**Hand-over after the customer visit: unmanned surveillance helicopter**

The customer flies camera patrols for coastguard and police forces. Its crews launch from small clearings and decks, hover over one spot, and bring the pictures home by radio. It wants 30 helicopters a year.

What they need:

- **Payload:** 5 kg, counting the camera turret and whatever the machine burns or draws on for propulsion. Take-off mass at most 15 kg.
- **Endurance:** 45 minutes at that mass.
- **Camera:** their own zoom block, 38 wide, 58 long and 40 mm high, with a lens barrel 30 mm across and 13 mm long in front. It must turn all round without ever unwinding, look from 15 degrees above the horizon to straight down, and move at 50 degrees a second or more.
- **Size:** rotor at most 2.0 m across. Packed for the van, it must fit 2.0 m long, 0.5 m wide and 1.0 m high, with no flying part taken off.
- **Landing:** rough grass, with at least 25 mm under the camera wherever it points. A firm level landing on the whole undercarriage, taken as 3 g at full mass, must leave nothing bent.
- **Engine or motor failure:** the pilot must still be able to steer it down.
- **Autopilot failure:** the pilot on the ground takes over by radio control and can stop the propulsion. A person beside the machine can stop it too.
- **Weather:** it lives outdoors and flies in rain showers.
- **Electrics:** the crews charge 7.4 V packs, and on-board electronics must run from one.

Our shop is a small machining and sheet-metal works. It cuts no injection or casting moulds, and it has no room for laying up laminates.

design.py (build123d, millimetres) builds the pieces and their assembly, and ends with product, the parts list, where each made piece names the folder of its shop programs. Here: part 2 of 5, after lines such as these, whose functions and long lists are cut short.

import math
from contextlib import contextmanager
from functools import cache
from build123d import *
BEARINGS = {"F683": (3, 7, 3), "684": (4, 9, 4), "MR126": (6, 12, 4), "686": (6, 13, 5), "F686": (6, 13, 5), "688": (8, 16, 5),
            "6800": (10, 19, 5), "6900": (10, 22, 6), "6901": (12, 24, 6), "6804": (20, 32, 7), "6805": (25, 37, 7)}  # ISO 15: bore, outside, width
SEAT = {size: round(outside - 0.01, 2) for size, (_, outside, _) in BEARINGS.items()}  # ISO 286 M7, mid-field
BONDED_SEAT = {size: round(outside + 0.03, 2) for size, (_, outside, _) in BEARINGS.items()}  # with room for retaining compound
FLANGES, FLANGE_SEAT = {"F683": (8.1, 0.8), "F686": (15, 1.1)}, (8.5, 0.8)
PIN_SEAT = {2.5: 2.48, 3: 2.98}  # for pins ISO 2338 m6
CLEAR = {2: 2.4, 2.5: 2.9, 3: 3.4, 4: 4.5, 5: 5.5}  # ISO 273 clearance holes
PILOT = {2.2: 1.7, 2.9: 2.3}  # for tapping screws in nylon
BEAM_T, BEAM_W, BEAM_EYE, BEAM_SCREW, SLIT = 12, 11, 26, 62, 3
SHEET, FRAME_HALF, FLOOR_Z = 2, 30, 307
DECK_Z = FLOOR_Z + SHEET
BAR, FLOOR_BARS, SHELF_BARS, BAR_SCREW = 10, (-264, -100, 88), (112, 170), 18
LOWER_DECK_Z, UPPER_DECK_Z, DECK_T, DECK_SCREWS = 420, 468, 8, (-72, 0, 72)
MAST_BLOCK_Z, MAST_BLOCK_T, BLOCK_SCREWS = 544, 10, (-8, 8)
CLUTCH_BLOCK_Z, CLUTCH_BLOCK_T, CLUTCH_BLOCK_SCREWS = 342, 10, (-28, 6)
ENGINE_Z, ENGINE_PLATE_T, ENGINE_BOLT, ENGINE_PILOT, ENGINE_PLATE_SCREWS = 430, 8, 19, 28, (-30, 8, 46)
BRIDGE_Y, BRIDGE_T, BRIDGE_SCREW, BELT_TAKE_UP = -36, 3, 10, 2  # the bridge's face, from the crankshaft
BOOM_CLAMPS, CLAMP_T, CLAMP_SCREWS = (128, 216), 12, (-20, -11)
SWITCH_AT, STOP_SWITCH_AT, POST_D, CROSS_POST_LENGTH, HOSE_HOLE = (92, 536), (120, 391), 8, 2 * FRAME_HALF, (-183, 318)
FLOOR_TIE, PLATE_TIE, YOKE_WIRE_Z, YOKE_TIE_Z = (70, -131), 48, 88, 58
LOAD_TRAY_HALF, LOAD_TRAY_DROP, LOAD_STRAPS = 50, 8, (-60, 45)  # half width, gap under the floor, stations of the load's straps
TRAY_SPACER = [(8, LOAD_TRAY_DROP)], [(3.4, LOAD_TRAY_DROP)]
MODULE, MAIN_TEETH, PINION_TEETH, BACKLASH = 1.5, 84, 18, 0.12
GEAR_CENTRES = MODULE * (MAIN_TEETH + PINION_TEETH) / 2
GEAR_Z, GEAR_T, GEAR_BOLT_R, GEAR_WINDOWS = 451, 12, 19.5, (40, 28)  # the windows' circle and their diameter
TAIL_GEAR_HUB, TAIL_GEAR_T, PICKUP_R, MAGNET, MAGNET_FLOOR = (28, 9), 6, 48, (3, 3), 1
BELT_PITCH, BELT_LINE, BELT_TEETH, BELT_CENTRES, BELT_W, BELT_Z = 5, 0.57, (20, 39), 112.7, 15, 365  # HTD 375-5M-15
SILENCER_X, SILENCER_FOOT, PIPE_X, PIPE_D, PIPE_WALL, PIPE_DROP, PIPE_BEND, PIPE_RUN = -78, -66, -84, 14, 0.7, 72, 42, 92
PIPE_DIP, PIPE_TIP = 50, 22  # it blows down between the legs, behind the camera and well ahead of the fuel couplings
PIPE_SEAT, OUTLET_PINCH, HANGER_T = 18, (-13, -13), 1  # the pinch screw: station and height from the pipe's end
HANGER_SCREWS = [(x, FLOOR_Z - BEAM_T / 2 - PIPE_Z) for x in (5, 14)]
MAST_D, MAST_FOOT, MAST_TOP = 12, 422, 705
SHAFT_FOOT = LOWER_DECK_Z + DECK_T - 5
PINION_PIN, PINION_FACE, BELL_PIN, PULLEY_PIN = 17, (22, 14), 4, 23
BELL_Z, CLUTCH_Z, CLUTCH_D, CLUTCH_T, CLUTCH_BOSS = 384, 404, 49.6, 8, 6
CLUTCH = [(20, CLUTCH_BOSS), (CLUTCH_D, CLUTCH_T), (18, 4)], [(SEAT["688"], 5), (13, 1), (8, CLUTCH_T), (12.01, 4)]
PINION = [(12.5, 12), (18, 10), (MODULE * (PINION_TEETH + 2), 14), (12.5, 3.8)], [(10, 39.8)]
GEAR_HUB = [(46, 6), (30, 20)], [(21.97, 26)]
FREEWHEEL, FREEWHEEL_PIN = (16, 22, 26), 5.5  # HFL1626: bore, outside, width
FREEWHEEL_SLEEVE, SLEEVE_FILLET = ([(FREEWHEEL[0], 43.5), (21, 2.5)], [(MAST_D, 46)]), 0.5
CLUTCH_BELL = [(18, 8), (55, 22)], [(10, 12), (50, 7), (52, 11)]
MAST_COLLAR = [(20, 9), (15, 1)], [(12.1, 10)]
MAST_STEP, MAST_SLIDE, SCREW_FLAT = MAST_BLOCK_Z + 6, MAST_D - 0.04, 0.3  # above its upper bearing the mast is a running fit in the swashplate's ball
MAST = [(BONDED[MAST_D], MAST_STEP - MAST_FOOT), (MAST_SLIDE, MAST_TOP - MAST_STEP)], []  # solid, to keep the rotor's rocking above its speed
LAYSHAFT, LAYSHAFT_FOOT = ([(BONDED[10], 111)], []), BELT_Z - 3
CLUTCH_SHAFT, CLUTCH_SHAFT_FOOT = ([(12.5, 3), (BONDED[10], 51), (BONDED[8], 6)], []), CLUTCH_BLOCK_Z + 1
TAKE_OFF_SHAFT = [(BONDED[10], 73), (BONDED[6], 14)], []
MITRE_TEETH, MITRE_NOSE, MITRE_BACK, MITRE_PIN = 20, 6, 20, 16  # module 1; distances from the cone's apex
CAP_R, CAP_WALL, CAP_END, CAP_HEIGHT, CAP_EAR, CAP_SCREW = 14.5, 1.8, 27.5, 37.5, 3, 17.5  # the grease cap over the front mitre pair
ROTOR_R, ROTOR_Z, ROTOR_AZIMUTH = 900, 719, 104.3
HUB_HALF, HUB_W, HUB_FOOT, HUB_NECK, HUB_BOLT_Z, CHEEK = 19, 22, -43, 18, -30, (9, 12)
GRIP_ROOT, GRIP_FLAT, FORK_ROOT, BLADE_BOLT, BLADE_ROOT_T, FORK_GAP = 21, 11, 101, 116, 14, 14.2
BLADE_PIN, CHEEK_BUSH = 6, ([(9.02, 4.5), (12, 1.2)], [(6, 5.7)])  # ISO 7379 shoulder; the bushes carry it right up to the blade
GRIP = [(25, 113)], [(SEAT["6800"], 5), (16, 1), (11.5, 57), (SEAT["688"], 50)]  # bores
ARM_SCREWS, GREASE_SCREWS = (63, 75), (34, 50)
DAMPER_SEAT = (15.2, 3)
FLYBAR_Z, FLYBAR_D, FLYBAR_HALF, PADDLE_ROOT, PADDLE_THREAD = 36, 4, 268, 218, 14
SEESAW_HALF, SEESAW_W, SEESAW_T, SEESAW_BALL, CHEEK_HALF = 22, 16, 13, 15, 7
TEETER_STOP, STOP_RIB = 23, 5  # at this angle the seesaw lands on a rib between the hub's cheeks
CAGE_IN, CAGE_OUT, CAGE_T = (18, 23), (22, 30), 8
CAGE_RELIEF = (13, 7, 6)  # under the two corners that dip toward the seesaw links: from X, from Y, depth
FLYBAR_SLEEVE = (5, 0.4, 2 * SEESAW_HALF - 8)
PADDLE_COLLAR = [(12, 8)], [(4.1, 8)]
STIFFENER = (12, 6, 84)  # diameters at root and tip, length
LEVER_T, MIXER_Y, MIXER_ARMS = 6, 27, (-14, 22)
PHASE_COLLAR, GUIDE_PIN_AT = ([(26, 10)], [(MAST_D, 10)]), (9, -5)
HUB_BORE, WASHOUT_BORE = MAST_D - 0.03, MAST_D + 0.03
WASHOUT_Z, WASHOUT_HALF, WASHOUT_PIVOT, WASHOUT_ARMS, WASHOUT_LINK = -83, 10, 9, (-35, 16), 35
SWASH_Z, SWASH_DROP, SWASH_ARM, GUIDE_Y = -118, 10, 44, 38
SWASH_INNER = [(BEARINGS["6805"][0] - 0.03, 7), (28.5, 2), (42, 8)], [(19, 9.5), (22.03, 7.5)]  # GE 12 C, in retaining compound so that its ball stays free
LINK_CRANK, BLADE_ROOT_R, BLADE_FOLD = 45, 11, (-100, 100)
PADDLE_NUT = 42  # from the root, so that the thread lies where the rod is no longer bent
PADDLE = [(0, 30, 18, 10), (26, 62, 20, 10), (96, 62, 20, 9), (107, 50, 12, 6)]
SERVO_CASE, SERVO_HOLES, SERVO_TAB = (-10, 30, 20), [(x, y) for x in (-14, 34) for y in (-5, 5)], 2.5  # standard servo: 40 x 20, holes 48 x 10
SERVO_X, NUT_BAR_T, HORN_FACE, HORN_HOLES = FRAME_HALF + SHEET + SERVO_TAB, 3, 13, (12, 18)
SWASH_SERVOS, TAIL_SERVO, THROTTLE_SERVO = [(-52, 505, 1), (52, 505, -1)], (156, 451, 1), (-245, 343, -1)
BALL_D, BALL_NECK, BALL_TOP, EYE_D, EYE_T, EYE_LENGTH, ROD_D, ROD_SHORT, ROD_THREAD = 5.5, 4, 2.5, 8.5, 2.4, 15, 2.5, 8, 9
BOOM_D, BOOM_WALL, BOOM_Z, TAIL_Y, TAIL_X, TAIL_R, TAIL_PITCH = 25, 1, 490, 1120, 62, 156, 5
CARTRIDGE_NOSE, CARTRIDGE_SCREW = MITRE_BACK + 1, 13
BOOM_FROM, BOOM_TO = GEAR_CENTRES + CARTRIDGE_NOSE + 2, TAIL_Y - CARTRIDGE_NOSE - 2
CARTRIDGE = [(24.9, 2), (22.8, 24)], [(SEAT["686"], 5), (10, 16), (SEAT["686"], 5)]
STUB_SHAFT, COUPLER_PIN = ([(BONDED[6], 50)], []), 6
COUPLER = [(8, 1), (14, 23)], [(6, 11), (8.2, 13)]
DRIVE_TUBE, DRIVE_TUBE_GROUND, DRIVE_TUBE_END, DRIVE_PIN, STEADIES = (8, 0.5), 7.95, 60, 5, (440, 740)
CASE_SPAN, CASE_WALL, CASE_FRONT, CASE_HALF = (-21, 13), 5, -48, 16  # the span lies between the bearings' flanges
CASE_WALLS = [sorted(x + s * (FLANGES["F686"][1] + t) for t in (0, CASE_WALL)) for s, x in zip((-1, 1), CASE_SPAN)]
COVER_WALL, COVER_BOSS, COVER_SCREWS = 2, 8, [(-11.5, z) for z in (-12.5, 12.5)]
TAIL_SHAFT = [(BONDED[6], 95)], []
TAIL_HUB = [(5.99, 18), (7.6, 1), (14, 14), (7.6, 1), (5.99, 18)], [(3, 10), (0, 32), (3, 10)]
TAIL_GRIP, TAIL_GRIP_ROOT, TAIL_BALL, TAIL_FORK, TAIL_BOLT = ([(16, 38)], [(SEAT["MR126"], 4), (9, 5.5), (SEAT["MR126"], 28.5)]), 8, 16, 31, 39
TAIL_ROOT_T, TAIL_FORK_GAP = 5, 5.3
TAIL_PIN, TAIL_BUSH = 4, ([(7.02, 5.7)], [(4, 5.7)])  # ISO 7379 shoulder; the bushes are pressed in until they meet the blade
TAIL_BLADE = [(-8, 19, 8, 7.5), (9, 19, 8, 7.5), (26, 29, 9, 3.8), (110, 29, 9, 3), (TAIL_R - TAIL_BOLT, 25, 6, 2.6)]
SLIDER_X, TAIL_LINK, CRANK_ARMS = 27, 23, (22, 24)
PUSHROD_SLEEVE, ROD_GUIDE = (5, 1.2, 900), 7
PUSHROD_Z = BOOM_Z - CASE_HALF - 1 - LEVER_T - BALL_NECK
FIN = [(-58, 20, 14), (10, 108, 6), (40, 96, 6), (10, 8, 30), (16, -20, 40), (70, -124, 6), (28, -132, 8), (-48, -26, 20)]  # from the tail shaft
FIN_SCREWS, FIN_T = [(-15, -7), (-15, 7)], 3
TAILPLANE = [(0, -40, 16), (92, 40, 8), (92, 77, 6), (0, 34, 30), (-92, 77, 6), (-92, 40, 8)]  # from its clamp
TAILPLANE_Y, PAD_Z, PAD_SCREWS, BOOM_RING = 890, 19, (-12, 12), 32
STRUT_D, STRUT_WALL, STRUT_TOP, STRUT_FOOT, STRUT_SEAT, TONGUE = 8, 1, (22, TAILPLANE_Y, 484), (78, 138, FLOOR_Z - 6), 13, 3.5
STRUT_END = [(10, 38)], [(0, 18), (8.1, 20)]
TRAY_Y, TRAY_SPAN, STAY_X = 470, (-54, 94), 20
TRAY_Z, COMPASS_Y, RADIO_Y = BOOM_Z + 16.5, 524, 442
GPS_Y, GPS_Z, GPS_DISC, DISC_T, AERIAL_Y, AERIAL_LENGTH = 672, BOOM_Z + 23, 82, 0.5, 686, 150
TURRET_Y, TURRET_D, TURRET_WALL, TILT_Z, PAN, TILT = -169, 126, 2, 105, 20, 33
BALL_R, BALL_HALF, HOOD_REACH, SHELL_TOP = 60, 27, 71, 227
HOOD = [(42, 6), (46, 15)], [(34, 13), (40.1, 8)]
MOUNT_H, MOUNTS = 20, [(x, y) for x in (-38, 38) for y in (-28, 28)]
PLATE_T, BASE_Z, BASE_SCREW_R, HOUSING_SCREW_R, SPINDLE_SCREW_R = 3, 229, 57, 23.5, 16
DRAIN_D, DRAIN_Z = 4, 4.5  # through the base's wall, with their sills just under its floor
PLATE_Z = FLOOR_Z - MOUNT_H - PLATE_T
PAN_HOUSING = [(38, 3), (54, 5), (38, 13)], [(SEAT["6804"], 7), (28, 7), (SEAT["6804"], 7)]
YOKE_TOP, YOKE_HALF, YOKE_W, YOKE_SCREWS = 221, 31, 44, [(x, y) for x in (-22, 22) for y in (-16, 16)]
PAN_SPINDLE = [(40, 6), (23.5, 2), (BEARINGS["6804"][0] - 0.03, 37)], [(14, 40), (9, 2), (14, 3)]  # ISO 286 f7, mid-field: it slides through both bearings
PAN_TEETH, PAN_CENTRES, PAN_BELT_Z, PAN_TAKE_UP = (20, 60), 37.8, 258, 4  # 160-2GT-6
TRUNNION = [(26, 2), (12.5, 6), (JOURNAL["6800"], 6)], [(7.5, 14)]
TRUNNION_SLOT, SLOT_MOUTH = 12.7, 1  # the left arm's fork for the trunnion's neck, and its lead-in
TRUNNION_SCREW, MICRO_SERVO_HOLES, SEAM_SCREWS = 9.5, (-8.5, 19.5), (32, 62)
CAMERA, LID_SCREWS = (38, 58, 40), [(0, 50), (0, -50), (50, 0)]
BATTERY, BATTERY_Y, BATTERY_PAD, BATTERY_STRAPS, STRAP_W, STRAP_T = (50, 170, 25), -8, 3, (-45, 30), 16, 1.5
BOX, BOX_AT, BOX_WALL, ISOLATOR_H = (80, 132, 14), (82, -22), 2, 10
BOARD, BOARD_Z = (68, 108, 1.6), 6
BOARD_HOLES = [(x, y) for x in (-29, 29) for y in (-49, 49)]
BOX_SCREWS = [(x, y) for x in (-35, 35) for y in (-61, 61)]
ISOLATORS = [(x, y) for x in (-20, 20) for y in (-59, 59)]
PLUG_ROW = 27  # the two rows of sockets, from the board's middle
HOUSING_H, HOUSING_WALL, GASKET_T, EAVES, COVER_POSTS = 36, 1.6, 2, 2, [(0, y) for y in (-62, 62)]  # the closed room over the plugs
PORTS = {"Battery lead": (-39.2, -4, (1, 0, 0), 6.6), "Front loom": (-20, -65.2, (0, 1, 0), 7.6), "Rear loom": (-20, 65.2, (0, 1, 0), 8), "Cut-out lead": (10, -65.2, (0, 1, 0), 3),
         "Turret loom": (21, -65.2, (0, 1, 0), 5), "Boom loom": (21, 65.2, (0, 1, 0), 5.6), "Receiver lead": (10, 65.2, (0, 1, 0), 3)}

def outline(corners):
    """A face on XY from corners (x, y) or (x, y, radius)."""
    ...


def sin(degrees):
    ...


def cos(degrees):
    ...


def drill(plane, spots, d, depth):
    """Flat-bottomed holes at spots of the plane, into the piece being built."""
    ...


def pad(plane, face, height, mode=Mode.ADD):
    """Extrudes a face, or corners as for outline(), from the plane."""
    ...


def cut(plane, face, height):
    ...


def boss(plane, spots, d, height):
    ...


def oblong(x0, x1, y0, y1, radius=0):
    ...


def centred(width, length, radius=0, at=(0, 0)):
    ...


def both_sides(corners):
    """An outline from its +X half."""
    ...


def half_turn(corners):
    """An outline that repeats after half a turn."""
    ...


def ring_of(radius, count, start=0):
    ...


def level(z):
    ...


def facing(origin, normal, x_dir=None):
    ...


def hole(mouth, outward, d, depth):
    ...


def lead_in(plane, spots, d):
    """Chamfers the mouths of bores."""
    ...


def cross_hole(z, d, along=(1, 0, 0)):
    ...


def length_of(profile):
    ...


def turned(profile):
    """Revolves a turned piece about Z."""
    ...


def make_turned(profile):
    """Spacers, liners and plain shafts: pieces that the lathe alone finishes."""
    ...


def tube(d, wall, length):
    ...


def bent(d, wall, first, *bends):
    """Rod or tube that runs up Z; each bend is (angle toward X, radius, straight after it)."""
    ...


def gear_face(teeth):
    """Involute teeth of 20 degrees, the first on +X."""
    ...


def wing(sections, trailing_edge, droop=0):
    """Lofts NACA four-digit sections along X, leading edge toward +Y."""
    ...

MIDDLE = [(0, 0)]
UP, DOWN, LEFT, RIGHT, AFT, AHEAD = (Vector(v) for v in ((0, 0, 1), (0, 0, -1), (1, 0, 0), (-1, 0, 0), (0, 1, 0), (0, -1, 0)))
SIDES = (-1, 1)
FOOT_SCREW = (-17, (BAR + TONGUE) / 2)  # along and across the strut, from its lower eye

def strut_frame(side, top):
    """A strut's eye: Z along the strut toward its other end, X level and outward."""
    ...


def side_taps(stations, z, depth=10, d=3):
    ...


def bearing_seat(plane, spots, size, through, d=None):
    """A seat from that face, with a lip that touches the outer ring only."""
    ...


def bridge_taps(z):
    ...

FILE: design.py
def make_engine_plate():
    with BuildPart() as plate:
        pad(Plane.XY, oblong(-FRAME_HALF, FRAME_HALF, BRIDGE_Y, ENGINE_PLATE_SCREWS[-1] + 6, 1), ENGINE_PLATE_T)
        cut(Plane.XY, oblong(-14, 14, 26, 45, 5.2), ENGINE_PLATE_T)
        side_taps(ENGINE_PLATE_SCREWS, ENGINE_PLATE_T / 2, 13, 4)
        bridge_taps(ENGINE_PLATE_T / 2)
        drill(level(ENGINE_PLATE_T), MIDDLE, ENGINE_PILOT, ENGINE_PLATE_T)
        lead_in(level(ENGINE_PLATE_T), MIDDLE, ENGINE_PILOT)
        drill(level(ENGINE_PLATE_T), [(a * ENGINE_BOLT, b * ENGINE_BOLT) for a in SIDES for b in SIDES], CLEAR[5], ENGINE_PLATE_T)
    return plate.part


BRIDGE_ROWS = (CLUTCH_BLOCK_Z + CLUTCH_BLOCK_T / 2, ENGINE_Z - ENGINE_PLATE_T / 2)


def make_engine_bridge():
    """Ties the clutch block to the engine plate, so that they slide as one when the belt is tensioned; Y up from the lower screws."""
    with BuildPart() as bridge:
        rise = BRIDGE_ROWS[1] - BRIDGE_ROWS[0]
        pad(Plane.XY, oblong(-18, 18, -5, rise + 4, 3), BRIDGE_T)
        cut(Plane.XY, oblong(-8, 8, 12, rise - 12, 6), BRIDGE_T)
        drill(level(BRIDGE_T), [(s * BRIDGE_SCREW, y) for s in SIDES for y in (0, rise)], CLEAR[3], BRIDGE_T)
    return bridge.part


def make_boom_clamp():
    """Z along the boom, Y up."""
    with BuildPart() as clamp:
        pad(Plane.XY, both_sides([(12, -18, 4), (18, -24, 2), (FRAME_HALF, -24, 1), (FRAME_HALF, -7, 1), (17, -7, 3.2), (17, 8, 14), (7, 15, 3.2), (7, 24, 1)]), CLAMP_T)
        drill(level(CLAMP_T), MIDDLE, BOOM_D, CLAMP_T)
        cut(Plane.XY, oblong(-SLIT / 2, SLIT / 2, 0, 25), CLAMP_T)
        side_taps(CLAMP_SCREWS, CLAMP_T / 2)
        hole((7, 20, CLAMP_T / 2), LEFT, CLEAR[3], 7)
        hole((-7, 20, CLAMP_T / 2), RIGHT, 3, 7)
    return clamp.part


def make_shelf():
    with BuildPart() as shelf:
        pad(Plane.XY, oblong(-FRAME_HALF + 4, FRAME_HALF - 4, -8, SHELF_BARS[1] - SHELF_BARS[0] + 8, 4), SHEET)
        drill(level(SHEET), [(s * BAR_SCREW, y - SHELF_BARS[0]) for y in SHELF_BARS for s in SIDES], CLEAR[3], SHEET)
    return shelf.part


def make_payload_tray():
    """Hangs from two frame bars; buckled straps hold the load up against it. Its front is notched to pass the turret."""
    with BuildPart() as tray:
        front, rear, half = FLOOR_BARS[1] - 5, FLOOR_BARS[2] + 5, LOAD_TRAY_HALF
        pad(Plane.XY, both_sides([(10, front + 14, 4), (10, front, 2), (half, front, 6), (half, rear, 6)]), SHEET)
        cut(Plane.XY, oblong(-30, 30, -44, 28, 6), SHEET)
        for y in LOAD_STRAPS:
            for s in SIDES:
                cut(Plane.XY, centred(3, STRAP_W + 3, 1, (s * (half - 5), y)), SHEET)
        drill(level(SHEET), [(s * BAR_SCREW, y) for y in FLOOR_BARS[1:] for s in SIDES], CLEAR[3], SHEET)
    return tray.part


def make_tray_spacer():
    return make_turned(TRAY_SPACER)


def make_swash_guide():
    """Y up from the mast block's screws."""
    with BuildPart() as guide:
        pin = ROTOR_Z + SWASH_Z - SWASH_DROP - MAST_BLOCK_Z - MAST_BLOCK_T / 2
        pad(Plane.XY, both_sides([(9, -5, 2), (9, 8, 10), (6, pin + 24, 4)]), 3)
        cut(Plane.XY, centred(3.2, 38, 1.5, (0, pin)), 3)
        drill(level(3), [(s * 4, 0) for s in SIDES], CLEAR[3], 3)
    return guide.part


def post_profile(length):
    return [(POST_D, length)], [(3, 12), (0, length - 24), (3, 12)]


# ================================================================ drive
def make_clutch():
    """Two shoes on spring necks, which fly out onto the liner above idle. It centres on the crankshaft, and its boss holds the bell's pilot bearing."""
    with BuildPart() as clutch:
        turned(CLUTCH)
        with BuildSketch(level(CLUTCH_BOSS)):
            for start in (0, 180):
                with Locations(Rot(0, 0, start)):
                    SlotArc(Edge.make_three_point_arc((12, 0), (15 * cos(75), 15 * sin(75)), (21 * cos(150), 21 * sin(150))), SLIT)
                    SlotArc(Edge.make_line((12, 0), (28, 0)), SLIT)
        extrude(amount=CLUTCH_T, mode=Mode.SUBTRACT)
    return clutch.part


def make_pinned(profile, heights, d=3):
    """A turned piece with cross holes."""
    with BuildPart() as piece:
        turned(profile)
        for z in heights:
            cross_hole(z, d)
    return piece.part


PINION_Z = LOWER_DECK_Z + DECK_T
TAIL_GEAR_Z, GEAR_HUB_Z = PINION_Z + 1 + TAIL_GEAR_HUB[1], GEAR_Z - GEAR_HUB[0][0][1]
PHASE_COLLAR_Z = ROTOR_Z + HUB_FOOT - length_of(PHASE_COLLAR)
MAST_FLAT = [PHASE_COLLAR_Z - MAST_FOOT + z for z in (1.5, 8.5)]
PULLEY_Z = (BELT_Z + BELT_W + 3, BELT_Z - 3)  # the faces away from the hubs
COLLAR_BOLT_Z = MAST_BLOCK_Z - 6


def make_clutch_bell():
    return make_pinned(CLUTCH_BELL, [BELL_PIN])


def make_clutch_shaft():
    return make_pinned(CLUTCH_SHAFT, [z - CLUTCH_SHAFT_FOOT for z in (BELL_Z + BELL_PIN, PULLEY_Z[0] - PULLEY_PIN - 2)])


def make_layshaft():
    return make_pinned(LAYSHAFT, [z - LAYSHAFT_FOOT for z in (PINION_Z + PINION_PIN, PULLEY_Z[1] + PULLEY_PIN + 2)])


def make_take_off_shaft():
    with BuildPart() as shaft:
        turned(TAKE_OFF_SHAFT)
        cross_hole(PINION_Z + length_of(PINION) - PINION_PIN - SHAFT_FOOT, 3)
        cross_hole(BOOM_Z + MITRE_PIN - SHAFT_FOOT, 2)
    return shaft.part


def make_mast():
    """The flat sets the phasing collar square to the head."""
    with BuildPart() as mast:
        turned(MAST)
        for z in (PINION_Z + FREEWHEEL_PIN, COLLAR_BOLT_Z, ROTOR_Z + HUB_BOLT_Z):
            cross_hole(z - MAST_FOOT, 4)
        cut(level(MAST_FLAT[0]), oblong(MAST_SLIDE / 2 - SCREW_FLAT, MAST_D, -4, 4), MAST_FLAT[1] - MAST_FLAT[0])
    return mast.part


def make_mast_collar():
    return make_pinned(MAST_COLLAR, [4], 4)


def set_collar(profile, d):
    """A collar with a tapped hole for its set screw."""
    turned(profile)
    radius = profile[0][0][0] / 2
    hole((radius, 0, profile[0][0][1] / 2), LEFT, d, radius)


def make_pinion():
    with BuildPart() as pinion:
        turned(PINION)
        start, width = PINION_FACE
        cut(level(start), Face(Wire.make_circle(20), [gear_face(PINION_TEETH).outer_wire()]), width)
        cross_hole(PINION_PIN, 3)
    return pinion.part


def make_main_gear_blank():
    with BuildPart() as gear:
        boss(Plane.XY, MIDDLE, MODULE * (MAIN_TEETH + 2), GEAR_T)
        drill(level(GEAR_T), MIDDLE, GEAR_HUB[0][1][0] + 0.1, GEAR_T)
        lead_in(facing((0, 0, 0), DOWN), MIDDLE, GEAR_HUB[0][1][0] + 0.1)
        drill(level(GEAR_T), ring_of(GEAR_BOLT_R, 6, 30), CLEAR[3], GEAR_T)
        drill(level(GEAR_T), ring_of(GEAR_WINDOWS[0], 6), GEAR_WINDOWS[1], GEAR_T)
    return gear.part


def make_main_gear():
    with BuildPart() as gear:
        add(make_main_gear_blank())
        pad(Plane.XY, gear_face(MAIN_TEETH), GEAR_T, Mode.INTERSECT)
    return gear.part


def make_tail_gear_blank():
    with BuildPart() as gear:
        hub, drop = TAIL_GEAR_HUB
        boss(Plane.XY, MIDDLE, MODULE * (MAIN_TEETH + 2), TAIL_GEAR_T)
        boss(level(-drop), MIDDLE, hub, drop)
        drill(level(TAIL_GEAR_T), MIDDLE, FREEWHEEL[0] + 0.03, TAIL_GEAR_T + drop)
        lead_in(level(TAIL_GEAR_T), MIDDLE, FREEWHEEL[0] + 0.03)
        drill(level(TAIL_GEAR_T), ring_of(GEAR_WINDOWS[0], 6), GEAR_WINDOWS[1], TAIL_GEAR_T)
        drill(level(TAIL_GEAR_T), [(0, -PICKUP_R)], MAGNET[0] - 0.1, TAIL_GEAR_T - MAGNET_FLOOR)
        cross_hole(PINION_Z + FREEWHEEL_PIN - TAIL_GEAR_Z, 4, (cos(ROTOR_AZIMUTH), sin(ROTOR_AZIMUTH), 0))
    return gear.part


def make_tail_gear():
    """Pinned to the mast below the freewheel, so that the tail rotor and the speed pickup follow the rotor in autorotation."""
    with BuildPart() as gear:
        add(make_tail_gear_blank())
        pad(level(-TAIL_GEAR_HUB[1]), gear_face(MAIN_TEETH), TAIL_GEAR_HUB[1] + TAIL_GEAR_T, Mode.INTERSECT)
    return gear.part


def make_gear_hub():
    with BuildPart() as hub:
        turned(GEAR_HUB)
        flange = GEAR_HUB[0][0][1]
        drill(level(flange), ring_of(GEAR_BOLT_R, 6, 30), 3, flange)
    return hub.part


def make_freewheel_sleeve():
    """The hard raceway of the one-way clutch."""
    with BuildPart() as sleeve:
        turned(FREEWHEEL_SLEEVE)
        race = sleeve.faces().filter_by(GeomType.CYLINDER).sort_by(SortBy.AREA)[-1]
        fillet(race.edges().sort_by(Axis.Z)[-1], SLEEVE_FILLET)
        cross_hole(FREEWHEEL_PIN, 4)
    return sleeve.part


def make_gear_cap():
    """Shuts the front mitre pair in with its grease; the boom plugs its mouth. Its origin is on the take-off shaft."""
    with BuildPart() as cap:
        room, ears = CAP_R - CAP_WALL, DECK_SCREWS[-1] - GEAR_CENTRES
        pad(Plane.XY, both_sides([(CAP_R, -CAP_R, CAP_R - 0.1), (CAP_R, CAP_END, 1)]), CAP_HEIGHT)
        pad(Plane.XY, centred(2 * CAP_SCREW + 8, 9, 3, (0, ears)), CAP_EAR)
        cut(Plane.XY, both_sides([(room, -room, room - 0.1), (room, CARTRIDGE_NOSE, 0)]), CAP_HEIGHT - CAP_WALL)
        mouth = facing((0, CAP_END, BOOM_Z - UPPER_DECK_Z - DECK_T), AFT)
        drill(mouth, MIDDLE, BOOM_D + 0.2, CAP_END - CARTRIDGE_NOSE)
        lead_in(mouth, MIDDLE, BOOM_D + 0.2)
        drill(level(CAP_EAR), [(s * CAP_SCREW, ears) for s in SIDES], CLEAR[3], CAP_EAR)
    return cap.part


def make_tail_pipe():
    with BuildPart() as pipe:
        bent(PIPE_D, PIPE_WALL, PIPE_DROP, (90, PIPE_BEND, PIPE_RUN), (-PIPE_DIP, PIPE_BEND, PIPE_TIP))
    return pipe.part


def make_pipe_hanger():
    """A thin leaf, its saddle welded to the pipe: it gives as the pipe grows, and lets little heat into the beam."""
    with BuildPart() as hanger:
        top = HANGER_SCREWS[0][1] + 4
        pad(Plane.XY, [(-12, 0, 2), (12, 0, 2), (19, top - 10, 20), (19, top, 3), (0, top, 3), (0, top - 10, 20), (-12, 8, 12)], HANGER_T)
        drill(level(HANGER_T), MIDDLE, PIPE_D + 0.2, HANGER_T)
        drill(level(HANGER_T), HANGER_SCREWS, CLEAR[3], HANGER_T)
    return hanger.part


# ================================================================ rotor head
STOP_Z = FLYBAR_Z - (SEESAW_T / 2 + CHEEK_HALF * sin(TEETER_STOP)) / cos(TEETER_STOP)


def make_rotor_hub():
    with BuildPart() as hub:
        neck, (inner, outer), top = HUB_NECK / 2, CHEEK, FLYBAR_Z + 8
        pad(Plane.XZ.offset(-HUB_W / 2), both_sides([(neck, HUB_FOOT, 0), (neck, -20, 8), (HUB_HALF, -11, 2), (HUB_HALF, 11, 2), (outer, 16, 4),
                                                     (outer, top, 0), (inner, top, 0), (inner, 13, 3.2), (STOP_RIB / 2, 13, 3.2), (STOP_RIB / 2, STOP_Z, 0)]), HUB_W)
        pad(Plane.YZ.offset(-HUB_HALF), both_sides([(neck, HUB_FOOT, 0), (neck, -22, 20), (HUB_W / 2, -12, 10), (HUB_W / 2, 10, 10),
                                                    (CHEEK_HALF, 24, 20), (CHEEK_HALF, top, 6.5)]), 2 * HUB_HALF, Mode.INTERSECT)
        seat = MAST_TOP - ROTOR_Z + 1
        revolve(Plane.XZ * outline([(0, HUB_FOOT), (HUB_BORE / 2, HUB_FOOT), (HUB_BORE / 2, seat), (0, seat + 0.3 * MAST_D)]), Axis.Z, mode=Mode.SUBTRACT)
        cross_hole(HUB_BOLT_Z, 4.1)
        cross_hole(0, 11.5)
        cross_hole(FLYBAR_Z, SEAT["F683"])
        for s in SIDES:
            hole((s * outer, 0, FLYBAR_Z), LEFT * s, *FLANGE_SEAT)
            hole((s * HUB_HALF, 0, 0), LEFT * s, *DAMPER_SEAT)
    return hub.part


def make_blade_grip():
    """Z outward from its root, X toward the leading edge, Y up."""
    with BuildPart() as grip:
        turned(GRIP)
        end, fork = length_of(GRIP), FORK_ROOT - GRIP_ROOT
        cut(Plane.YZ.offset(-15), oblong(-FORK_GAP / 2, FORK_GAP / 2, fork, end + 10, 3.2), 30)
        for s in SIDES:
            cut(Plane.XY, centred(4, 30, 0, (s * (GRIP_FLAT + 2), 0)), end)
            hole((0, s * 14, BLADE_BOLT - GRIP_ROOT), AFT * s, 12.5, 14 - GRIP_FLAT - 0.5)
        cross_hole(BLADE_BOLT - GRIP_ROOT, round(CHEEK_BUSH[0][0][0]), AFT)
        for s, spots in ((1, ARM_SCREWS), (-1, GREASE_SCREWS)):
            for x in spots:
                hole((s * GRIP_FLAT, 0, x - GRIP_ROOT), LEFT * s, 3, GRIP_FLAT)
    return grip.part


def make_pitch_arm():
    with BuildPart() as arm:
        face, end = MIXER_Y - 1, ARM_SCREWS[1] + 6
        pad(level(-4), [(end, GRIP_FLAT, 0), (end, GRIP_FLAT + 4, 2), (34, GRIP_FLAT + 4, 6), (26, 17.5, 6), (4.5, 17.5, 3.2), (4.5, face, 1), (-4.5, face, 1),
                        (-4.5, 14, 2), (20, 14, 6), (26, GRIP_FLAT, 2)], 8)
        hole((0, face, 0), AFT, 3, 14)
        for x in ARM_SCREWS:
            hole((x, GRIP_FLAT + 4, 0), AFT, CLEAR[3], 4)
    return arm.part


def pivot_bore():
    """For two flanged bearings, one from each face of a lever."""
    drill(level(LEVER_T), MIDDLE, SEAT["F683"], LEVER_T)
    for face in (level(LEVER_T), facing((0, 0, 0), DOWN)):
        drill(face, MIDDLE, *FLANGE_SEAT)


def lever(arms):
    """A two-armed lever along X."""
    back, ahead = arms
    pad(Plane.XY, [(back - 3, -2.8, 2.4), (0, -5.8, 20), (ahead + 3, -2.8, 2.4), (ahead + 3, 2.8, 2.4), (0, 5.8, 20), (back - 3, 2.8, 2.4)], LEVER_T)
    pivot_bore()


def make_mixing_arm():
    with BuildPart() as arm:
        lever(MIXER_ARMS)
        drill(level(LEVER_T), [(x, 0) for x in MIXER_ARMS], 2, LEVER_T)
    return arm.part


WASHOUT_REACH = LEVER_T + 1 + WASHOUT_HALF - 2.6


def make_washout_arm():
    """Z points in toward the mast, where a boss carries the radius link."""
    with BuildPart() as arm:
        lever(WASHOUT_ARMS)
        boss(Plane.XY, [(WASHOUT_ARMS[1], 0)], 5, WASHOUT_REACH)
        drill(level(LEVER_T), [(WASHOUT_ARMS[0], 0)], 2, LEVER_T)
        drill(level(WASHOUT_REACH), [(WASHOUT_ARMS[1], 0)], 2, 8)
    return arm.part


def make_washout_base():
    with BuildPart() as base:
        pad(level(-7), centred(27, 2 * WASHOUT_HALF, 2), 14)
        drill(level(7), MIDDLE, WASHOUT_BORE, 14)
        drill(level(7), half_turn([GUIDE_PIN_AT]), 2.6, 14)
        for s in SIDES:
            hole((s * WASHOUT_PIVOT, s * WASHOUT_HALF, 0), AFT * s, 3, 11)
    return base.part


def make_phasing_collar():
    with BuildPart() as collar:
        set_collar(PHASE_COLLAR, 4)
        drill(level(10), half_turn([GUIDE_PIN_AT]), PIN_SEAT[2.5], 10)
    return collar.part


def make_seesaw():
    with BuildPart() as seesaw:
        pad(level(-SEESAW_T / 2), centred(SEESAW_W, 2 * SEESAW_HALF, 2), SEESAW_T)
        cross_hole(0, 6, AFT)
        cross_hole(0, 3)
        for s in SIDES:
            hole((0, s * SEESAW_HALF, 0), AFT * s, SEAT["684"], BEARINGS["684"][2])
            hole((s * SEESAW_W / 2, s * SEESAW_BALL, 0), LEFT * s, 2, SEESAW_W / 2)
    return seesaw.part


CAGE_SCREW = (CAGE_IN[1] + CAGE_OUT[1]) / 2


def make_flybar_cage():
    with BuildPart() as cage:
        pad(level(-CAGE_T / 2), centred(2 * CAGE_OUT[0], 2 * CAGE_OUT[1], 9), CAGE_T + 1)
        cut(level(-CAGE_T), centred(2 * CAGE_IN[0], 2 * CAGE_IN[1], 3.2), 2 * CAGE_T)
        x, y, depth = CAGE_RELIEF
        for s in SIDES:
            cut(level(-CAGE_T / 2), centred(14, 2 * CAGE_OUT[1] + 2, 0, (s * CAGE_OUT[0], 0)), 1.8)  # room for the links at full cyclic
            cut(level(-CAGE_T / 2), oblong(s * x, s * (CAGE_OUT[0] + 1), s * y, s * (CAGE_OUT[1] + 1)), depth)
        cross_hole(0, FLYBAR_D + 0.1, AFT)
        cross_hole(0, 2)
        drill(level(CAGE_T), [(0, s * CAGE_SCREW) for s in SIDES], 3, CAGE_T)
    return cage.part


def make_flybar_sleeve():
    with BuildPart() as sleeve:
        tube(*FLYBAR_SLEEVE)
    return sleeve.part


def make_flybar_stiffener():
    with BuildPart() as sleeve:
        root, tip, length = STIFFENER
        Cone(root / 2, tip / 2, length, align=(Align.CENTER, Align.CENTER, Align.MIN))
        drill(level(length), MIDDLE, FLYBAR_D + 0.2, length)
    return sleeve.part


def make_rod(d, length):
    """Rods, pins and discs; threads are left plain."""
    with BuildPart() as rod:
        boss(Plane.XY, MIDDLE, d, length)
    return rod.part


FLYBAR_FLATS = [(FLYBAR_HALF + s * CAGE_SCREW - 3, FLYBAR_HALF + s * CAGE_SCREW + 3) for s in SIDES]


def make_flybar():
    """The cage's set screws bear on its two flats."""
    with BuildPart() as bar:
        boss(Plane.XY, MIDDLE, FLYBAR_D, 2 * FLYBAR_HALF)
        for start, end in FLYBAR_FLATS:
            cut(level(start), oblong(FLYBAR_D / 2 - SCREW_FLAT, FLYBAR_D, -2, 2), end - start)
    return bar.part


def make_paddle():
    with BuildPart() as paddle:
        wing(PADDLE, 1.2)
        hole((0, 0, 0), RIGHT, FLYBAR_D + 0.1, FLYBAR_HALF - PADDLE_ROOT + 2)
        cut(level(3.6), oblong(PADDLE_NUT, PADDLE_NUT + 3.5, -4.2, 4.2), -10)  # slot for a nut ISO 4032 M4
    return paddle.part


def make_paddle_collar():
    with BuildPart() as collar:
        set_collar(PADDLE_COLLAR, 3)
    return collar.part


def blade(sections, root_t, root_r, bore, trailing_edge, droop=0):
    """A wing whose root is planed to the grip's gap and rounded about its bolt."""
    wing(sections, trailing_edge, droop)
    neck = sections[2][0]
    for s in SIDES:
        cut(Plane.XZ.offset(-30), [(x, s * (root_t / 2 + z)) for x, z in ((-20, 0), (0.7 * neck, 0), (neck, 0.03 * neck), (neck, 9), (-20, 9))], 90)
    end = sections[-1][0] + 5
    pad(level(-40), [(-root_r, -root_r, root_r - 1), (0.7 * sections[1][0], -root_r, root_r), (neck, -6 * root_r), (end, -6 * root_r), (end, 30),
                     (neck, 30), (root_r, root_r, 8), (-root_r, root_r, root_r - 1)], 80, Mode.INTERSECT)
    drill(level(root_t), MIDDLE, bore, 2 * root_t)

def make_swash_inner_ring():
    with BuildPart() as ring:
        turned(SWASH_INNER)
        for x, y in ring_of(21, 4):
            hole((x, y, 13), (x, y, 0), 2, 7)
    return ring.part


def make_swash_outer_ring():
    """Its arms lie on X and Y, the guide pin between them."""
    with BuildPart() as ring:
        quarter = [(24, -4, 4), (SWASH_ARM, -3, 0.5), (SWASH_ARM, 3, 0.5), (24, 4, 4), (21, 13, 14), (13, 21, 14)]
        pad(level(-4), half_turn(quarter + [(-y, x, r) for x, y, r in quarter]), 8)
        bearing_seat(level(4), MIDDLE, "6805", 8, BONDED_SEAT["6805"])
        for x, y in ring_of(SWASH_ARM, 4):
            hole((x, y, 0), (x, y, 0), 2, 7)
        hole((18, 18, 0), (1, 1, 0), PIN_SEAT[3], 9)
    return ring.part


RODS = {"Servo rod": 72, "Pitch rod": 106, "Seesaw rod": 21, "Throttle rod": 105, "Tail pushrod": 927}  # cut lengths; the nylon eyes grip their threads and take up the rest
CRANK_OFFSET = WASHOUT_HALF + 1 + LEVER_T + BALL_NECK
CRANK_LEGS = (FLYBAR_Z - WASHOUT_Z - CRANK_OFFSET * cos(LINK_CRANK) / sin(LINK_CRANK), CRANK_OFFSET / sin(LINK_CRANK))
CRANK_RADIUS = 10
CRANK_STRAIGHTS = [leg - ROD_SHORT - CRANK_RADIUS * sin(LINK_CRANK / 2) / cos(LINK_CRANK / 2) for leg in CRANK_LEGS]


def make_cranked_rod():
    with BuildPart() as rod:
        bent(ROD_D, 0, CRANK_STRAIGHTS[0], (LINK_CRANK, CRANK_RADIUS, CRANK_STRAIGHTS[1]))
    return rod.part


# ================================================================ tail
BOOM_LENGTH = BOOM_TO - BOOM_FROM
DRIVE_TUBE_LENGTH = TAIL_Y - GEAR_CENTRES - 2 * DRIVE_TUBE_END
STRUT_LENGTH = round(math.dist(STRUT_TOP, STRUT_FOOT) - 2 * STRUT_SEAT - 1)
PUSHROD = (Vector(SERVO_X + HORN_FACE + BALL_NECK, TAIL_SERVO[0], PUSHROD_Z), Vector(SLIDER_X - CRANK_ARMS[1], TAIL_Y - CRANK_ARMS[0], PUSHROD_Z))


def at_station(line, y):
    a, b = map(Vector, line)
    return a + (b - a) * ((y - a.Y) / (b.Y - a.Y))


def make_boom():
    """X is up."""
    with BuildPart() as boom:
        tube(BOOM_D, BOOM_WALL, BOOM_LENGTH)
        cross_hole(CARTRIDGE_SCREW - 2, 3.1, AFT)
        cross_hole(BOOM_LENGTH - CARTRIDGE_SCREW + 2, 3.1)
    return boom.part


def make_cartridge():
    return make_pinned(CARTRIDGE, [CARTRIDGE_SCREW])


def make_stub_shaft():
    return make_pinned(STUB_SHAFT, [z - MITRE_NOSE - 1 for z in (MITRE_PIN, CARTRIDGE_NOSE + length_of(CARTRIDGE) + COUPLER_PIN)], 2)


def make_coupler():
    with BuildPart() as coupler:
        turned(COUPLER)
        cross_hole(COUPLER_PIN, 2)
        cut(level(15), centred(2.2, 20), 10)
    return coupler.part


def make_drive_tube():
    with BuildPart() as shaft:
        stock, wall = DRIVE_TUBE
        tube(DRIVE_TUBE_GROUND, wall - (stock - DRIVE_TUBE_GROUND) / 2, DRIVE_TUBE_LENGTH)
        cross_hole(DRIVE_PIN, 2, AFT)
        cross_hole(DRIVE_TUBE_LENGTH - DRIVE_PIN, 2)
    return shaft.part


def round_ended(front, half):
    return [(front, -half), (half, -half, half - 0.1), (half, half, half - 0.1), (front, half)]


def make_tail_case():
    """A fork on the boom's end; its origin is where the shafts cross."""
    with BuildPart() as case:
        (right, right_in), (left_in, left), web, half = *CASE_WALLS, -CARTRIDGE_NOSE, CASE_HALF
        pivot = -CRANK_ARMS[0]
        pad(level(-half), [(-half, CASE_FRONT, 1), (half, CASE_FRONT, 1), (half, pivot - 5, 3.2), (SLIDER_X + 4, pivot - 5, 3), (SLIDER_X + 4, pivot + 4, 3), (left, pivot + 4, 3.2),
                           (left, half), (left_in, half), (left_in, web, 3.2), (right_in, web, 3.2), (right_in, half), (right, half), (right, web - 6, 4), (-half, web - 6, 3.2)], 2 * half)
        pad(Plane.YZ.offset(-40), round_ended(CASE_FRONT, half), 80, Mode.INTERSECT)
        hole((0, CASE_FRONT, 0), AHEAD, BOOM_D, 32)
        cross_hole(0, BONDED_SEAT["F686"])
        drill(level(half), [(0, web - CARTRIDGE_SCREW)], CLEAR[3], 2 * half)
        hole((SLIDER_X, pivot, -half), DOWN, 3, 12)
        for y, z in FIN_SCREWS:
            hole((right, y, z), RIGHT, 3, right_in - right)
        drill(Plane.YZ.offset(left), COVER_SCREWS, 3.2, CASE_WALL)
    return case.part


def make_tail_cover():
    """Closes the tail case between its walls, and keeps the mitre pair's grease in"""
    with BuildPart() as cover:
        right, left, web = CASE_WALLS[0][1] + 0.1, CASE_WALLS[1][0], 0.1 - CARTRIDGE_NOSE
        pad(Plane.YZ.offset(right), round_ended(web, CASE_HALF), left - right)
        cut(Plane.YZ.offset(right), round_ended(web, CASE_HALF - COVER_WALL), left - right)
        pad(level(-CASE_HALF), [(right, web, 3.4), (left, web, 3.4), (left, CASE_HALF + 1), (right, CASE_HALF + 1)], 2 * CASE_HALF, Mode.INTERSECT)
        boss(Plane.YZ.offset(left - COVER_BOSS), COVER_SCREWS, 6.4, COVER_BOSS)
        drill(Plane.YZ.offset(left), COVER_SCREWS, PILOT[2.9], COVER_BOSS)
    return cover.part


def make_tail_hub():
    with BuildPart() as hub:
        turned(TAIL_HUB)
        cross_hole(length_of(TAIL_HUB) / 2, 6, AFT)
        cross_hole(length_of(TAIL_HUB) / 2, 2)
    return hub.part


def make_tail_shaft():
    return make_pinned(TAIL_SHAFT, [x - CASE_WALLS[0][0] for x in (-MITRE_PIN, TAIL_X)], 2)


def make_tail_grip():
    """Z outward from its root, X toward the leading edge."""
    with BuildPart() as grip:
        turned(TAIL_GRIP)
        cut(Plane.YZ.offset(-10), oblong(-TAIL_FORK_GAP / 2, TAIL_FORK_GAP / 2, TAIL_FORK - TAIL_GRIP_ROOT - 1, 50, 1.6), 20)
        cross_hole(TAIL_BOLT - TAIL_GRIP_ROOT, round(TAIL_BUSH[0][0][0]), AFT)
        outward = Vector(cos(TAIL_PITCH), -sin(TAIL_PITCH))
        hole(outward * 8 + UP * (TAIL_BALL - TAIL_GRIP_ROOT), outward, 2, 8)
    return grip.part


def make_tail_blade():
    with BuildPart() as tail:
        blade(TAIL_BLADE, TAIL_ROOT_T, 6.8, TAIL_PIN + 0.1, 0.8)
    return tail.part


def make_pitch_plate():
    with BuildPart() as plate:
        face = TAIL_BALL - 2.6
        pad(Plane.XY, half_turn([(7, -4, 5), (7, 5, 3.2), (face, 9, 1), (face, 15, 1), (3, 15, 3)]), 5)
        drill(level(5), MIDDLE, 7.97, 5)
        for s in SIDES:
            hole((s * face, s * 12, 2.5), LEFT * s, 2, 8)
    return plate.part


def make_slider_ring():
    with BuildPart() as ring:
        pad(Plane.XY, both_sides([(3.5, -15, 1), (3.5, -10.5, 3.2), (10.5, -6, 8), (10.5, 10.5, 10.4)]), 5)
        drill(level(5), MIDDLE, BONDED_SEAT["688"], 5)
        hole((0, -15, 2.5), AHEAD, PIN_SEAT[2.5], 8)
    return ring.part


def make_bellcrank():
    with BuildPart() as crank:
        aft, inward = CRANK_ARMS
        pad(Plane.XY, [(6, -6, 5.5), (4, aft + 6, 3), (-4, aft + 6, 3), (-5, 5, 3.2), (-inward - 3, 3, 2.5), (-inward - 3, -3, 2.5)], LEVER_T)
        pivot_bore()
        drill(level(LEVER_T), [(-inward, 0)], 2, LEVER_T)
        cut(Plane.XY, centred(2.6, 5, 1.29, (0, aft + 0.3)), LEVER_T)
    return crank.part


def make_fin():
    with BuildPart() as fin:
        pad(Plane.XY, FIN, FIN_T)
        drill(level(FIN_T), FIN_SCREWS, CLEAR[3], FIN_T)
        drill(level(FIN_T), MIDDLE, 10, FIN_T)
    return fin.part


def make_tailplane():
    with BuildPart() as plane:
        pad(Plane.XY, TAILPLANE, FIN_T)
        drill(level(FIN_T), [(x, 0) for x in PAD_SCREWS], CLEAR[3], FIN_T)
    return plane.part


def make_strut():
    with BuildPart() as strut:
        tube(STRUT_D, STRUT_WALL, STRUT_LENGTH)
    return strut.part


def make_pushrod_sleeve():
    with BuildPart() as sleeve:
        tube(*PUSHROD_SLEEVE)
    return sleeve.part


def make_strut_end():
    with BuildPart() as end:
        turned(STRUT_END)
        for s in SIDES:
            cut(Plane.XY, centred(4, 12, 0, (s * (TONGUE / 2 + 2), 0)), 13)
        cross_hole(5, CLEAR[3])
    return end.part


def make_strut_foot():
    with BuildPart() as foot:
        pad(level(-BAR - 1), oblong(-BAR / 2, BAR / 2, FOOT_SCREW[0] - 6, 5, 1), BAR + 1)
        drill(Plane.XY, [(0, FOOT_SCREW[0])], 4, BAR + 1)
        cross_hole(-6, 3)
    return foot.part


PINCH_Z = -19.5


def boom_sleeve(start, end):
    """A sleeve on the boom (Y), with ears below for a pinch screw."""
    boss(facing((0, start, 0), AFT), MIDDLE, BOOM_RING, end - start)
    pad(Plane.YZ.offset(-4.5), centred(12, 13, 3, ((start + end) / 2, PINCH_Z + 2)), 9)


def boom_bore(pinches):
    hole((0, 150, 0), AFT, BOOM_D + 0.1, 300)
    cut(level(-25), centred(1.5, 300), 15)
    for y in pinches:
        hole((4.5, y, PINCH_Z), LEFT, CLEAR[3], 9)


def rod_guide(root, eye):
    """A tab from root to an eye round the pushrod."""
    along = (eye - root).normalized()
    pad(facing(eye - AFT * 2, AFT, along), oblong(-(eye - root).length, 6, -6, 6, 5), 4)
    hole(eye + AFT * 6, AFT, ROD_GUIDE, 12)


def make_tailplane_clamp():
    with BuildPart() as clamp:
        origin = Vector(0, TAILPLANE_Y, BOOM_Z)
        boom_sleeve(-16, 16)
        pad(level(6), centred(31, 28, 3), PAD_Z - 6)
        for s in SIDES:
            eye = strut_frame(s, True)
            seat = eye.origin - origin - eye.x_dir * TONGUE / 2
            boss(facing(seat, -eye.x_dir), MIDDLE, 10, 10)
            hole(seat, eye.x_dir, PILOT[2.9], 10)
        rod_guide(Vector(7, -13, -11), at_station(PUSHROD, TAILPLANE_Y - 13) - origin)
        boom_bore([0])
        drill(level(PAD_Z), [(x, 0) for x in PAD_SCREWS], PILOT[2.9], 9)
    return clamp.part


TRAY_RINGS = (0, 76)


def make_boom_tray():
    with BuildPart() as tray:
        for y in TRAY_RINGS:
            boom_sleeve(y - 8, y + 8)
        pad(level(13), oblong(-18, 18, *TRAY_SPAN, 4), TRAY_Z - BOOM_Z - 13)
        boss(Plane.YZ.offset(-STAY_X), MIDDLE, 10, 2 * STAY_X)
        cross_hole(0, PILOT[2.9])
        boom_bore(TRAY_RINGS)
    return tray.part


def stay(side):
    """From the tray's boss down to a sleeve on the strut."""
    origin, eye = Vector(0, TRAY_Y, BOOM_Z), strut_frame(side, False)
    low, top = at_station((eye.origin, eye.origin + eye.z_dir), TRAY_Y) - origin, Vector(side * (STAY_X + 3.6), 0, -8)
    pad(facing((side * STAY_X, 0, 0), LEFT * side, UP), oblong(-14, 5, -5, 5, 4), TONGUE)
    boss(facing(top, low - top), MIDDLE, 7, (low - top).length)
    boss(facing(low - eye.z_dir * 11, eye.z_dir), MIDDLE, 14, 22)
    hole(low + eye.z_dir * 12, eye.z_dir, STRUT_D + 0.2, 24)
    hole((side * (STAY_X + TONGUE), 0, 0), LEFT * side, 3.2, TONGUE)


def make_stay_right():
    with BuildPart() as right:
        stay(-1)
    return right.part


def make_stay_left():
    with BuildPart() as left:
        stay(1)
        eye = at_station(PUSHROD, TRAY_Y) - Vector(0, TRAY_Y, BOOM_Z)
        boss(facing(eye - AFT * 3.6 + RIGHT * 1.5, AFT), MIDDLE, 15, 7.2)
        hole(eye + AFT * 6, AFT, ROD_GUIDE, 12)
    return left.part


GPS_PINCH, AERIAL_DROP = 46, 27


def make_aerial_mount():
    with BuildPart() as mount:
        boom_sleeve(GPS_PINCH - 10, GPS_PINCH + 10)
        boss(facing((0, -10, 0), AFT), MIDDLE, BOOM_RING - 2, GPS_PINCH)
        pad(level(8), centred(24, 24, 4), GPS_Z - BOOM_Z - 8)
        boom_bore([GPS_PINCH])
        boss(level(-AERIAL_DROP), [(0, AERIAL_Y - GPS_Y)], 13, AERIAL_DROP - 13)
        hole((0, AERIAL_Y - GPS_Y, -AERIAL_DROP), DOWN, 6.4, 11)
        hole((0, AERIAL_Y - GPS_Y - 7, 7 - AERIAL_DROP), AHEAD, 4.5, 7)
    return mount.part


def make_ground_plane():
    with BuildPart() as disc:
        boss(Plane.XY, MIDDLE, GPS_DISC, DISC_T)
    return disc.part


# ================================================================ turret
PAN_SERVO = facing((-10, -math.sqrt(PAN_CENTRES ** 2 - 100), 0), DOWN, LEFT)
BASE_SCREWS, HOUSING_SCREWS, SPINDLE_SCREWS = ring_of(BASE_SCREW_R, 4), ring_of(HOUSING_SCREW_R, 4), ring_of(SPINDLE_SCREW_R, 4, 45)
SLIP_RING_SCREWS = half_turn([(10, 0)])


def make_turret_plate():
    with BuildPart() as plate:
        boss(Plane.XY, MIDDLE, TURRET_D, PLATE_T)
        top = level(PLATE_T)
        cut(Plane.XY, centred(41, 21 + PAN_TAKE_UP, 1, (0, PAN_SERVO.origin.Y)), PLATE_T)
        for spot in SERVO_HOLES:  # slots: the servo slides in to take the belt, and out to tension it
            cut(Plane.XY, centred(CLEAR[2.5], CLEAR[2.5] + PAN_TAKE_UP, 1.4, tuple(PAN_SERVO.from_local_coords(spot))), PLATE_T)
        drill(top, SLIP_RING_SCREWS, 2.5, PLATE_T)
        drill(top, MIDDLE, 13, PLATE_T)
        drill(top, MOUNTS, CLEAR[4], PLATE_T)
        drill(top, BASE_SCREWS + [(PLATE_TIE, s * 4) for s in SIDES], CLEAR[3], PLATE_T)
        drill(top, [(0, 34), (-34, 0)], 30, PLATE_T)  # a hook reaches the belt through these
    return plate.part


def make_turret_base():
    with BuildPart() as base:
        height = PLATE_Z - BASE_Z
        boss(Plane.XY, MIDDLE, TURRET_D, height)
        drill(level(height), MIDDLE, TURRET_D - 2 * TURRET_WALL, height - 3)
        boss(Plane.XY, BASE_SCREWS, 9, height)
        drill(level(height), BASE_SCREWS, PILOT[2.9], 10)
        cross = Vector(1, 1).normalized()
        hole(cross * TURRET_D + UP * (length_of(PAN_HOUSING) + 4), cross, 5, 2 * TURRET_D)  # for the key to the pulley's set screws
        for x, y in ring_of(TURRET_D / 2, 4, 45):
            hole((x, y, DRAIN_Z), (x, y, 0), DRAIN_D, 3 * TURRET_WALL)
        drill(level(3), MIDDLE, 38.3, 3)
        drill(level(3), HOUSING_SCREWS, CLEAR[3], 3)
    return base.part


def make_flanged(profile, top, spots, d, depth):
    """A turned piece with holes through its flange."""
    with BuildPart() as piece:
        turned(profile)
        drill(level(top), spots, d, depth)
    return piece.part


def make_pan_housing():
    return make_flanged(PAN_HOUSING, 8, HOUSING_SCREWS, 3, 5)


def make_pan_spindle():
    return make_flanged(PAN_SPINDLE, 6, SPINDLE_SCREWS, 3, 6)


def make_trunnion():
    return make_flanged(TRUNNION, 2, ring_of(TRUNNION_SCREW, 2), CLEAR[2], 2)


YOKE_DROP = YOKE_TOP - TILT_Z
YOKE_ARM = [(YOKE_W / 2, 1), (YOKE_W / 2, -12), (15, -YOKE_DROP + 20), (15, -YOKE_DROP - 15, 10)]  # half of an arm, from the top face


def yoke_arm(side):
    """A strip folded once, with its top face on z = 0."""
    outer, low = YOKE_HALF + SHEET, -YOKE_DROP - 20
    section = [(1, 0, 0), (outer, 0, 2 * SHEET), (outer, low, 0), (YOKE_HALF, low, 0), (YOKE_HALF, -SHEET, SHEET), (1, -SHEET, 0)]
    pad(Plane.XZ.offset(-YOKE_W / 2), [(side * x, z, r) for x, z, r in section], YOKE_W)
    pad(Plane.YZ.offset(-outer), both_sides(YOKE_ARM), 2 * outer, Mode.INTERSECT)
    drill(Plane.XY, MIDDLE, 14, SHEET)
    drill(Plane.XY, SPINDLE_SCREWS, CLEAR[3], SHEET)
    drill(Plane.XY, YOKE_SCREWS, 2, SHEET)
    cross_hole(YOKE_WIRE_Z - YOKE_DROP, 18)
    drill(Plane.YZ.offset(outer), [(s * 4, YOKE_TIE_Z - YOKE_DROP) for s in SIDES], 4, 2 * outer)


def make_yoke_arm_left():
    """Its end is forked: the camera ball comes up into it with the trunnion already in."""
    with BuildPart() as arm:
        yoke_arm(1)
        face, half, tip = Plane.YZ.offset(YOKE_HALF + SHEET), TRUNNION_SLOT / 2, YOKE_ARM[-1][1]
        drill(face, [(0, -YOKE_DROP)], TRUNNION_SLOT, SHEET)
        cut(face.offset(-SHEET), both_sides([(half + SLOT_MOUTH, tip), (half, tip + 2 * SLOT_MOUTH), (half, -YOKE_DROP)]), SHEET)
        drill(face, [(s * TRUNNION_SCREW, -YOKE_DROP) for s in SIDES], 2, SHEET)
    return arm.part


def make_yoke_arm_right():
    with BuildPart() as arm:
        yoke_arm(-1)
        cut(Plane.YZ.offset(-YOKE_HALF - SHEET), centred(12.6, 23.4, 0.5, (0, 5.5 - YOKE_DROP)), SHEET)
        drill(Plane.YZ.offset(-YOKE_HALF), [(0, z - YOKE_DROP) for z in MICRO_SERVO_HOLES], 2, SHEET)
    return arm.part


SEAM_SCREW_TURN = 4


def turret_shell(side):
    """The front (-1) or rear (1) half of the housing that pans; its origin is on the tilt axis."""
    r, top, wall = TURRET_D / 2, SHELL_TOP - TILT_Z, TURRET_WALL
    revolve(Plane.XZ * outline([(0, -r), (r, -r, r), (r, top), (r - wall, top), (r - wall, YOKE_DROP + wall), (21, YOKE_DROP + wall), (21, YOKE_DROP),
                                (r - wall, YOKE_DROP), (r - wall, wall - r, r - wall), (0, wall - r)]), Axis.Z)
    cut(level(-r), centred(200, 100, 0, (0, -side * 49.9)), 300)
    cut(Plane.YZ.offset(-BALL_HALF - 1), [(0, 0), (-40, 48), (-70, 48), (-70, -70), (34, -70)], 2 * BALL_HALF + 2)
    drill(level(top), YOKE_SCREWS, CLEAR[2], 10)


def seam_screws():
    return [(Vector(s * cos(SEAM_SCREW_TURN), -sin(SEAM_SCREW_TURN)), z) for s in SIDES for z in SEAM_SCREWS]


def make_turret_front():
    with BuildPart() as shell:
        turret_shell(-1)
        for outward, z in seam_screws():
            hole(outward * TURRET_D / 2 + UP * z, outward, 2.5, 4)
    return shell.part


def make_turret_rear():
    with BuildPart() as shell:
        turret_shell(1)
        inside = TURRET_D / 2 - TURRET_WALL
        for outward, z in seam_screws():
            s = math.copysign(1, outward.X)
            pad(level(z - 4), [(s * x, y) for x, y in ((inside - 4.8, 6), (inside + 0.5, 6), (inside + 0.5, 0.5), (inside - 0.1, 0.5), (inside - 0.2, -4),
                                                       (inside - 0.7, -8), (inside - 4.8, -8))], 8)
            hole(outward * TURRET_D / 2 + UP * z, outward, PILOT[2.2], 8)
    return shell.part


def ball_slice(radius, x0, x1, mode=Mode.ADD):
    add(Solid.make_sphere(radius, Plane.YZ) & Solid.make_box(x1 - x0, 200, 200, Plane((x0, -100, -100))), mode=mode)


CAMERA_SCREWS = [(26, s * 12) for s in SIDES]  # ahead of the tilt axis, up


def make_camera_ball():
    """It looks along -Y."""
    with BuildPart() as ball:
        lid = TURRET_WALL - BALL_HALF
        ball_slice(BALL_R, lid, BALL_HALF)
        ball_slice(BALL_R - TURRET_WALL, lid - 1, BALL_HALF - TURRET_WALL, Mode.SUBTRACT)
        boss(Plane.YZ.offset(lid), LID_SCREWS, 6.6, BALL_HALF - lid)
        boss(Plane.YZ.offset(BALL_HALF - 6.5), MIDDLE, 25, 6)
        boss(Plane.YZ.offset(CAMERA[0] / 2), [(-y, z) for y, z in CAMERA_SCREWS], 9, 7)
        bearing_seat(Plane.YZ.offset(BALL_HALF), MIDDLE, "6800", 7, BEARINGS["6800"][1] + 0.3)
        for d, depth in ((CLEAR[2.5], 9), (5.2, 3.5)):
            drill(Plane.YZ.offset(BALL_HALF), [(-y, z) for y, z in CAMERA_SCREWS], d, depth)
        drill(Plane.YZ.offset(lid + 8), LID_SCREWS, PILOT[2.2], 8)
        hole(AHEAD * HOOD_REACH, AHEAD, 42.2, length_of(HOOD))
        hole(AHEAD * HOOD_REACH, AHEAD, 47, HOOD[0][1][1])
    return ball.part


def make_ball_lid():
    with BuildPart() as lid:
        ball_slice(BALL_R, -BALL_HALF, TURRET_WALL - BALL_HALF)
        boss(Plane.YZ.offset(-BALL_HALF), MIDDLE, 12, 6)
        cut(Plane.YZ.offset(-BALL_HALF), [(x, y) for x, y in ring_of(2.9, 6)], 4.5)  # socket for the servo's hexagon drive
        drill(Plane.YZ.offset(TURRET_WALL - BALL_HALF), LID_SCREWS, 2.5, TURRET_WALL)
    return lid.part


# ================================================================ avionics
RIM_Z = DECK_Z + ISOLATOR_H + BOX[2] + SHEET + HOUSING_H


def make_avionics_case():
    with BuildPart() as case:
        width, length, height = BOX
        x, y = width / 2 - BOX_WALL, length / 2 - BOX_WALL
        pad(Plane.XY, centred(width, length, 5), height)
        corner = [(x, y - 7.2, 3.2), (x - 7.2, y - 7.2, 3.8), (x - 7.2, y, 3.2)]
        cut(level(BOX_WALL), both_sides([(a, -b, r) for a, b, r in corner[::-1]] + corner), height)
        boss(Plane.XY, BOARD_HOLES, 5.5, BOARD_Z)
        drill(level(BOARD_Z), BOARD_HOLES, 2.5, BOARD_Z)
        drill(level(height), BOX_SCREWS, 3, 10)
        drill(level(BOX_WALL), ISOLATORS, CLEAR[3], BOX_WALL)
        drill(level(BOX_WALL), [(0, s * (y - 3)) for s in SIDES], 2, BOX_WALL)  # drains, and the barometer's vents
    return case.part


def make_avionics_lid():
    with BuildPart() as lid:
        pad(Plane.XY, centred(*BOX[:2], 5), SHEET)
        for s in SIDES:
            cut(Plane.XY, centred(13, 94, 3, (s * PLUG_ROW, 0)), SHEET)
        drill(level(SHEET), BOX_SCREWS, CLEAR[3], SHEET)
    return lid.part


def make_plug_housing():
    """Bonded to the lid with sealant, it walls the plugs in; the looms are sealed into the notches of its rim."""
    with BuildPart() as housing:
        for inset, mode in ((0, Mode.ADD), (HOUSING_WALL, Mode.SUBTRACT)):
            x, y = BOX[0] / 2 - inset, BOX[1] / 2 - inset
            corner = [(x, y - 9, 2.5 - inset), (x - 9, y - 9, 3 + inset), (x - 9, y, 2.5 - inset)]
            pad(Plane.XY, both_sides([(a, -b, r) for a, b, r in corner[::-1]] + corner), HOUSING_H, mode)
        boss(Plane.XY, COVER_POSTS, 7, HOUSING_H)
        boss(level(HOUSING_H), COVER_POSTS, 6, GASKET_T)
        drill(level(HOUSING_H + GASKET_T), COVER_POSTS, PILOT[2.9], 10)
        for x, y, way, width in PORTS.values():
            cut(facing(Vector(x, y, HOUSING_H) - Vector(way) * 2, way, UP), oblong(-width, width, -width / 2, width / 2, width / 2 - 0.1), 4)
    return housing.part


def make_cover_gasket():
    """Soft foam, cut from 3 mm sheet; drawn as the cover squeezes it on the rim, to 2 mm"""
    with BuildPart() as gasket:
        pad(Plane.XY, centred(BOX[0] + 2 * EAVES, BOX[1] + 2 * EAVES, 5), GASKET_T)
        drill(level(GASKET_T), COVER_POSTS, 6.2, GASKET_T)
    return gasket.part
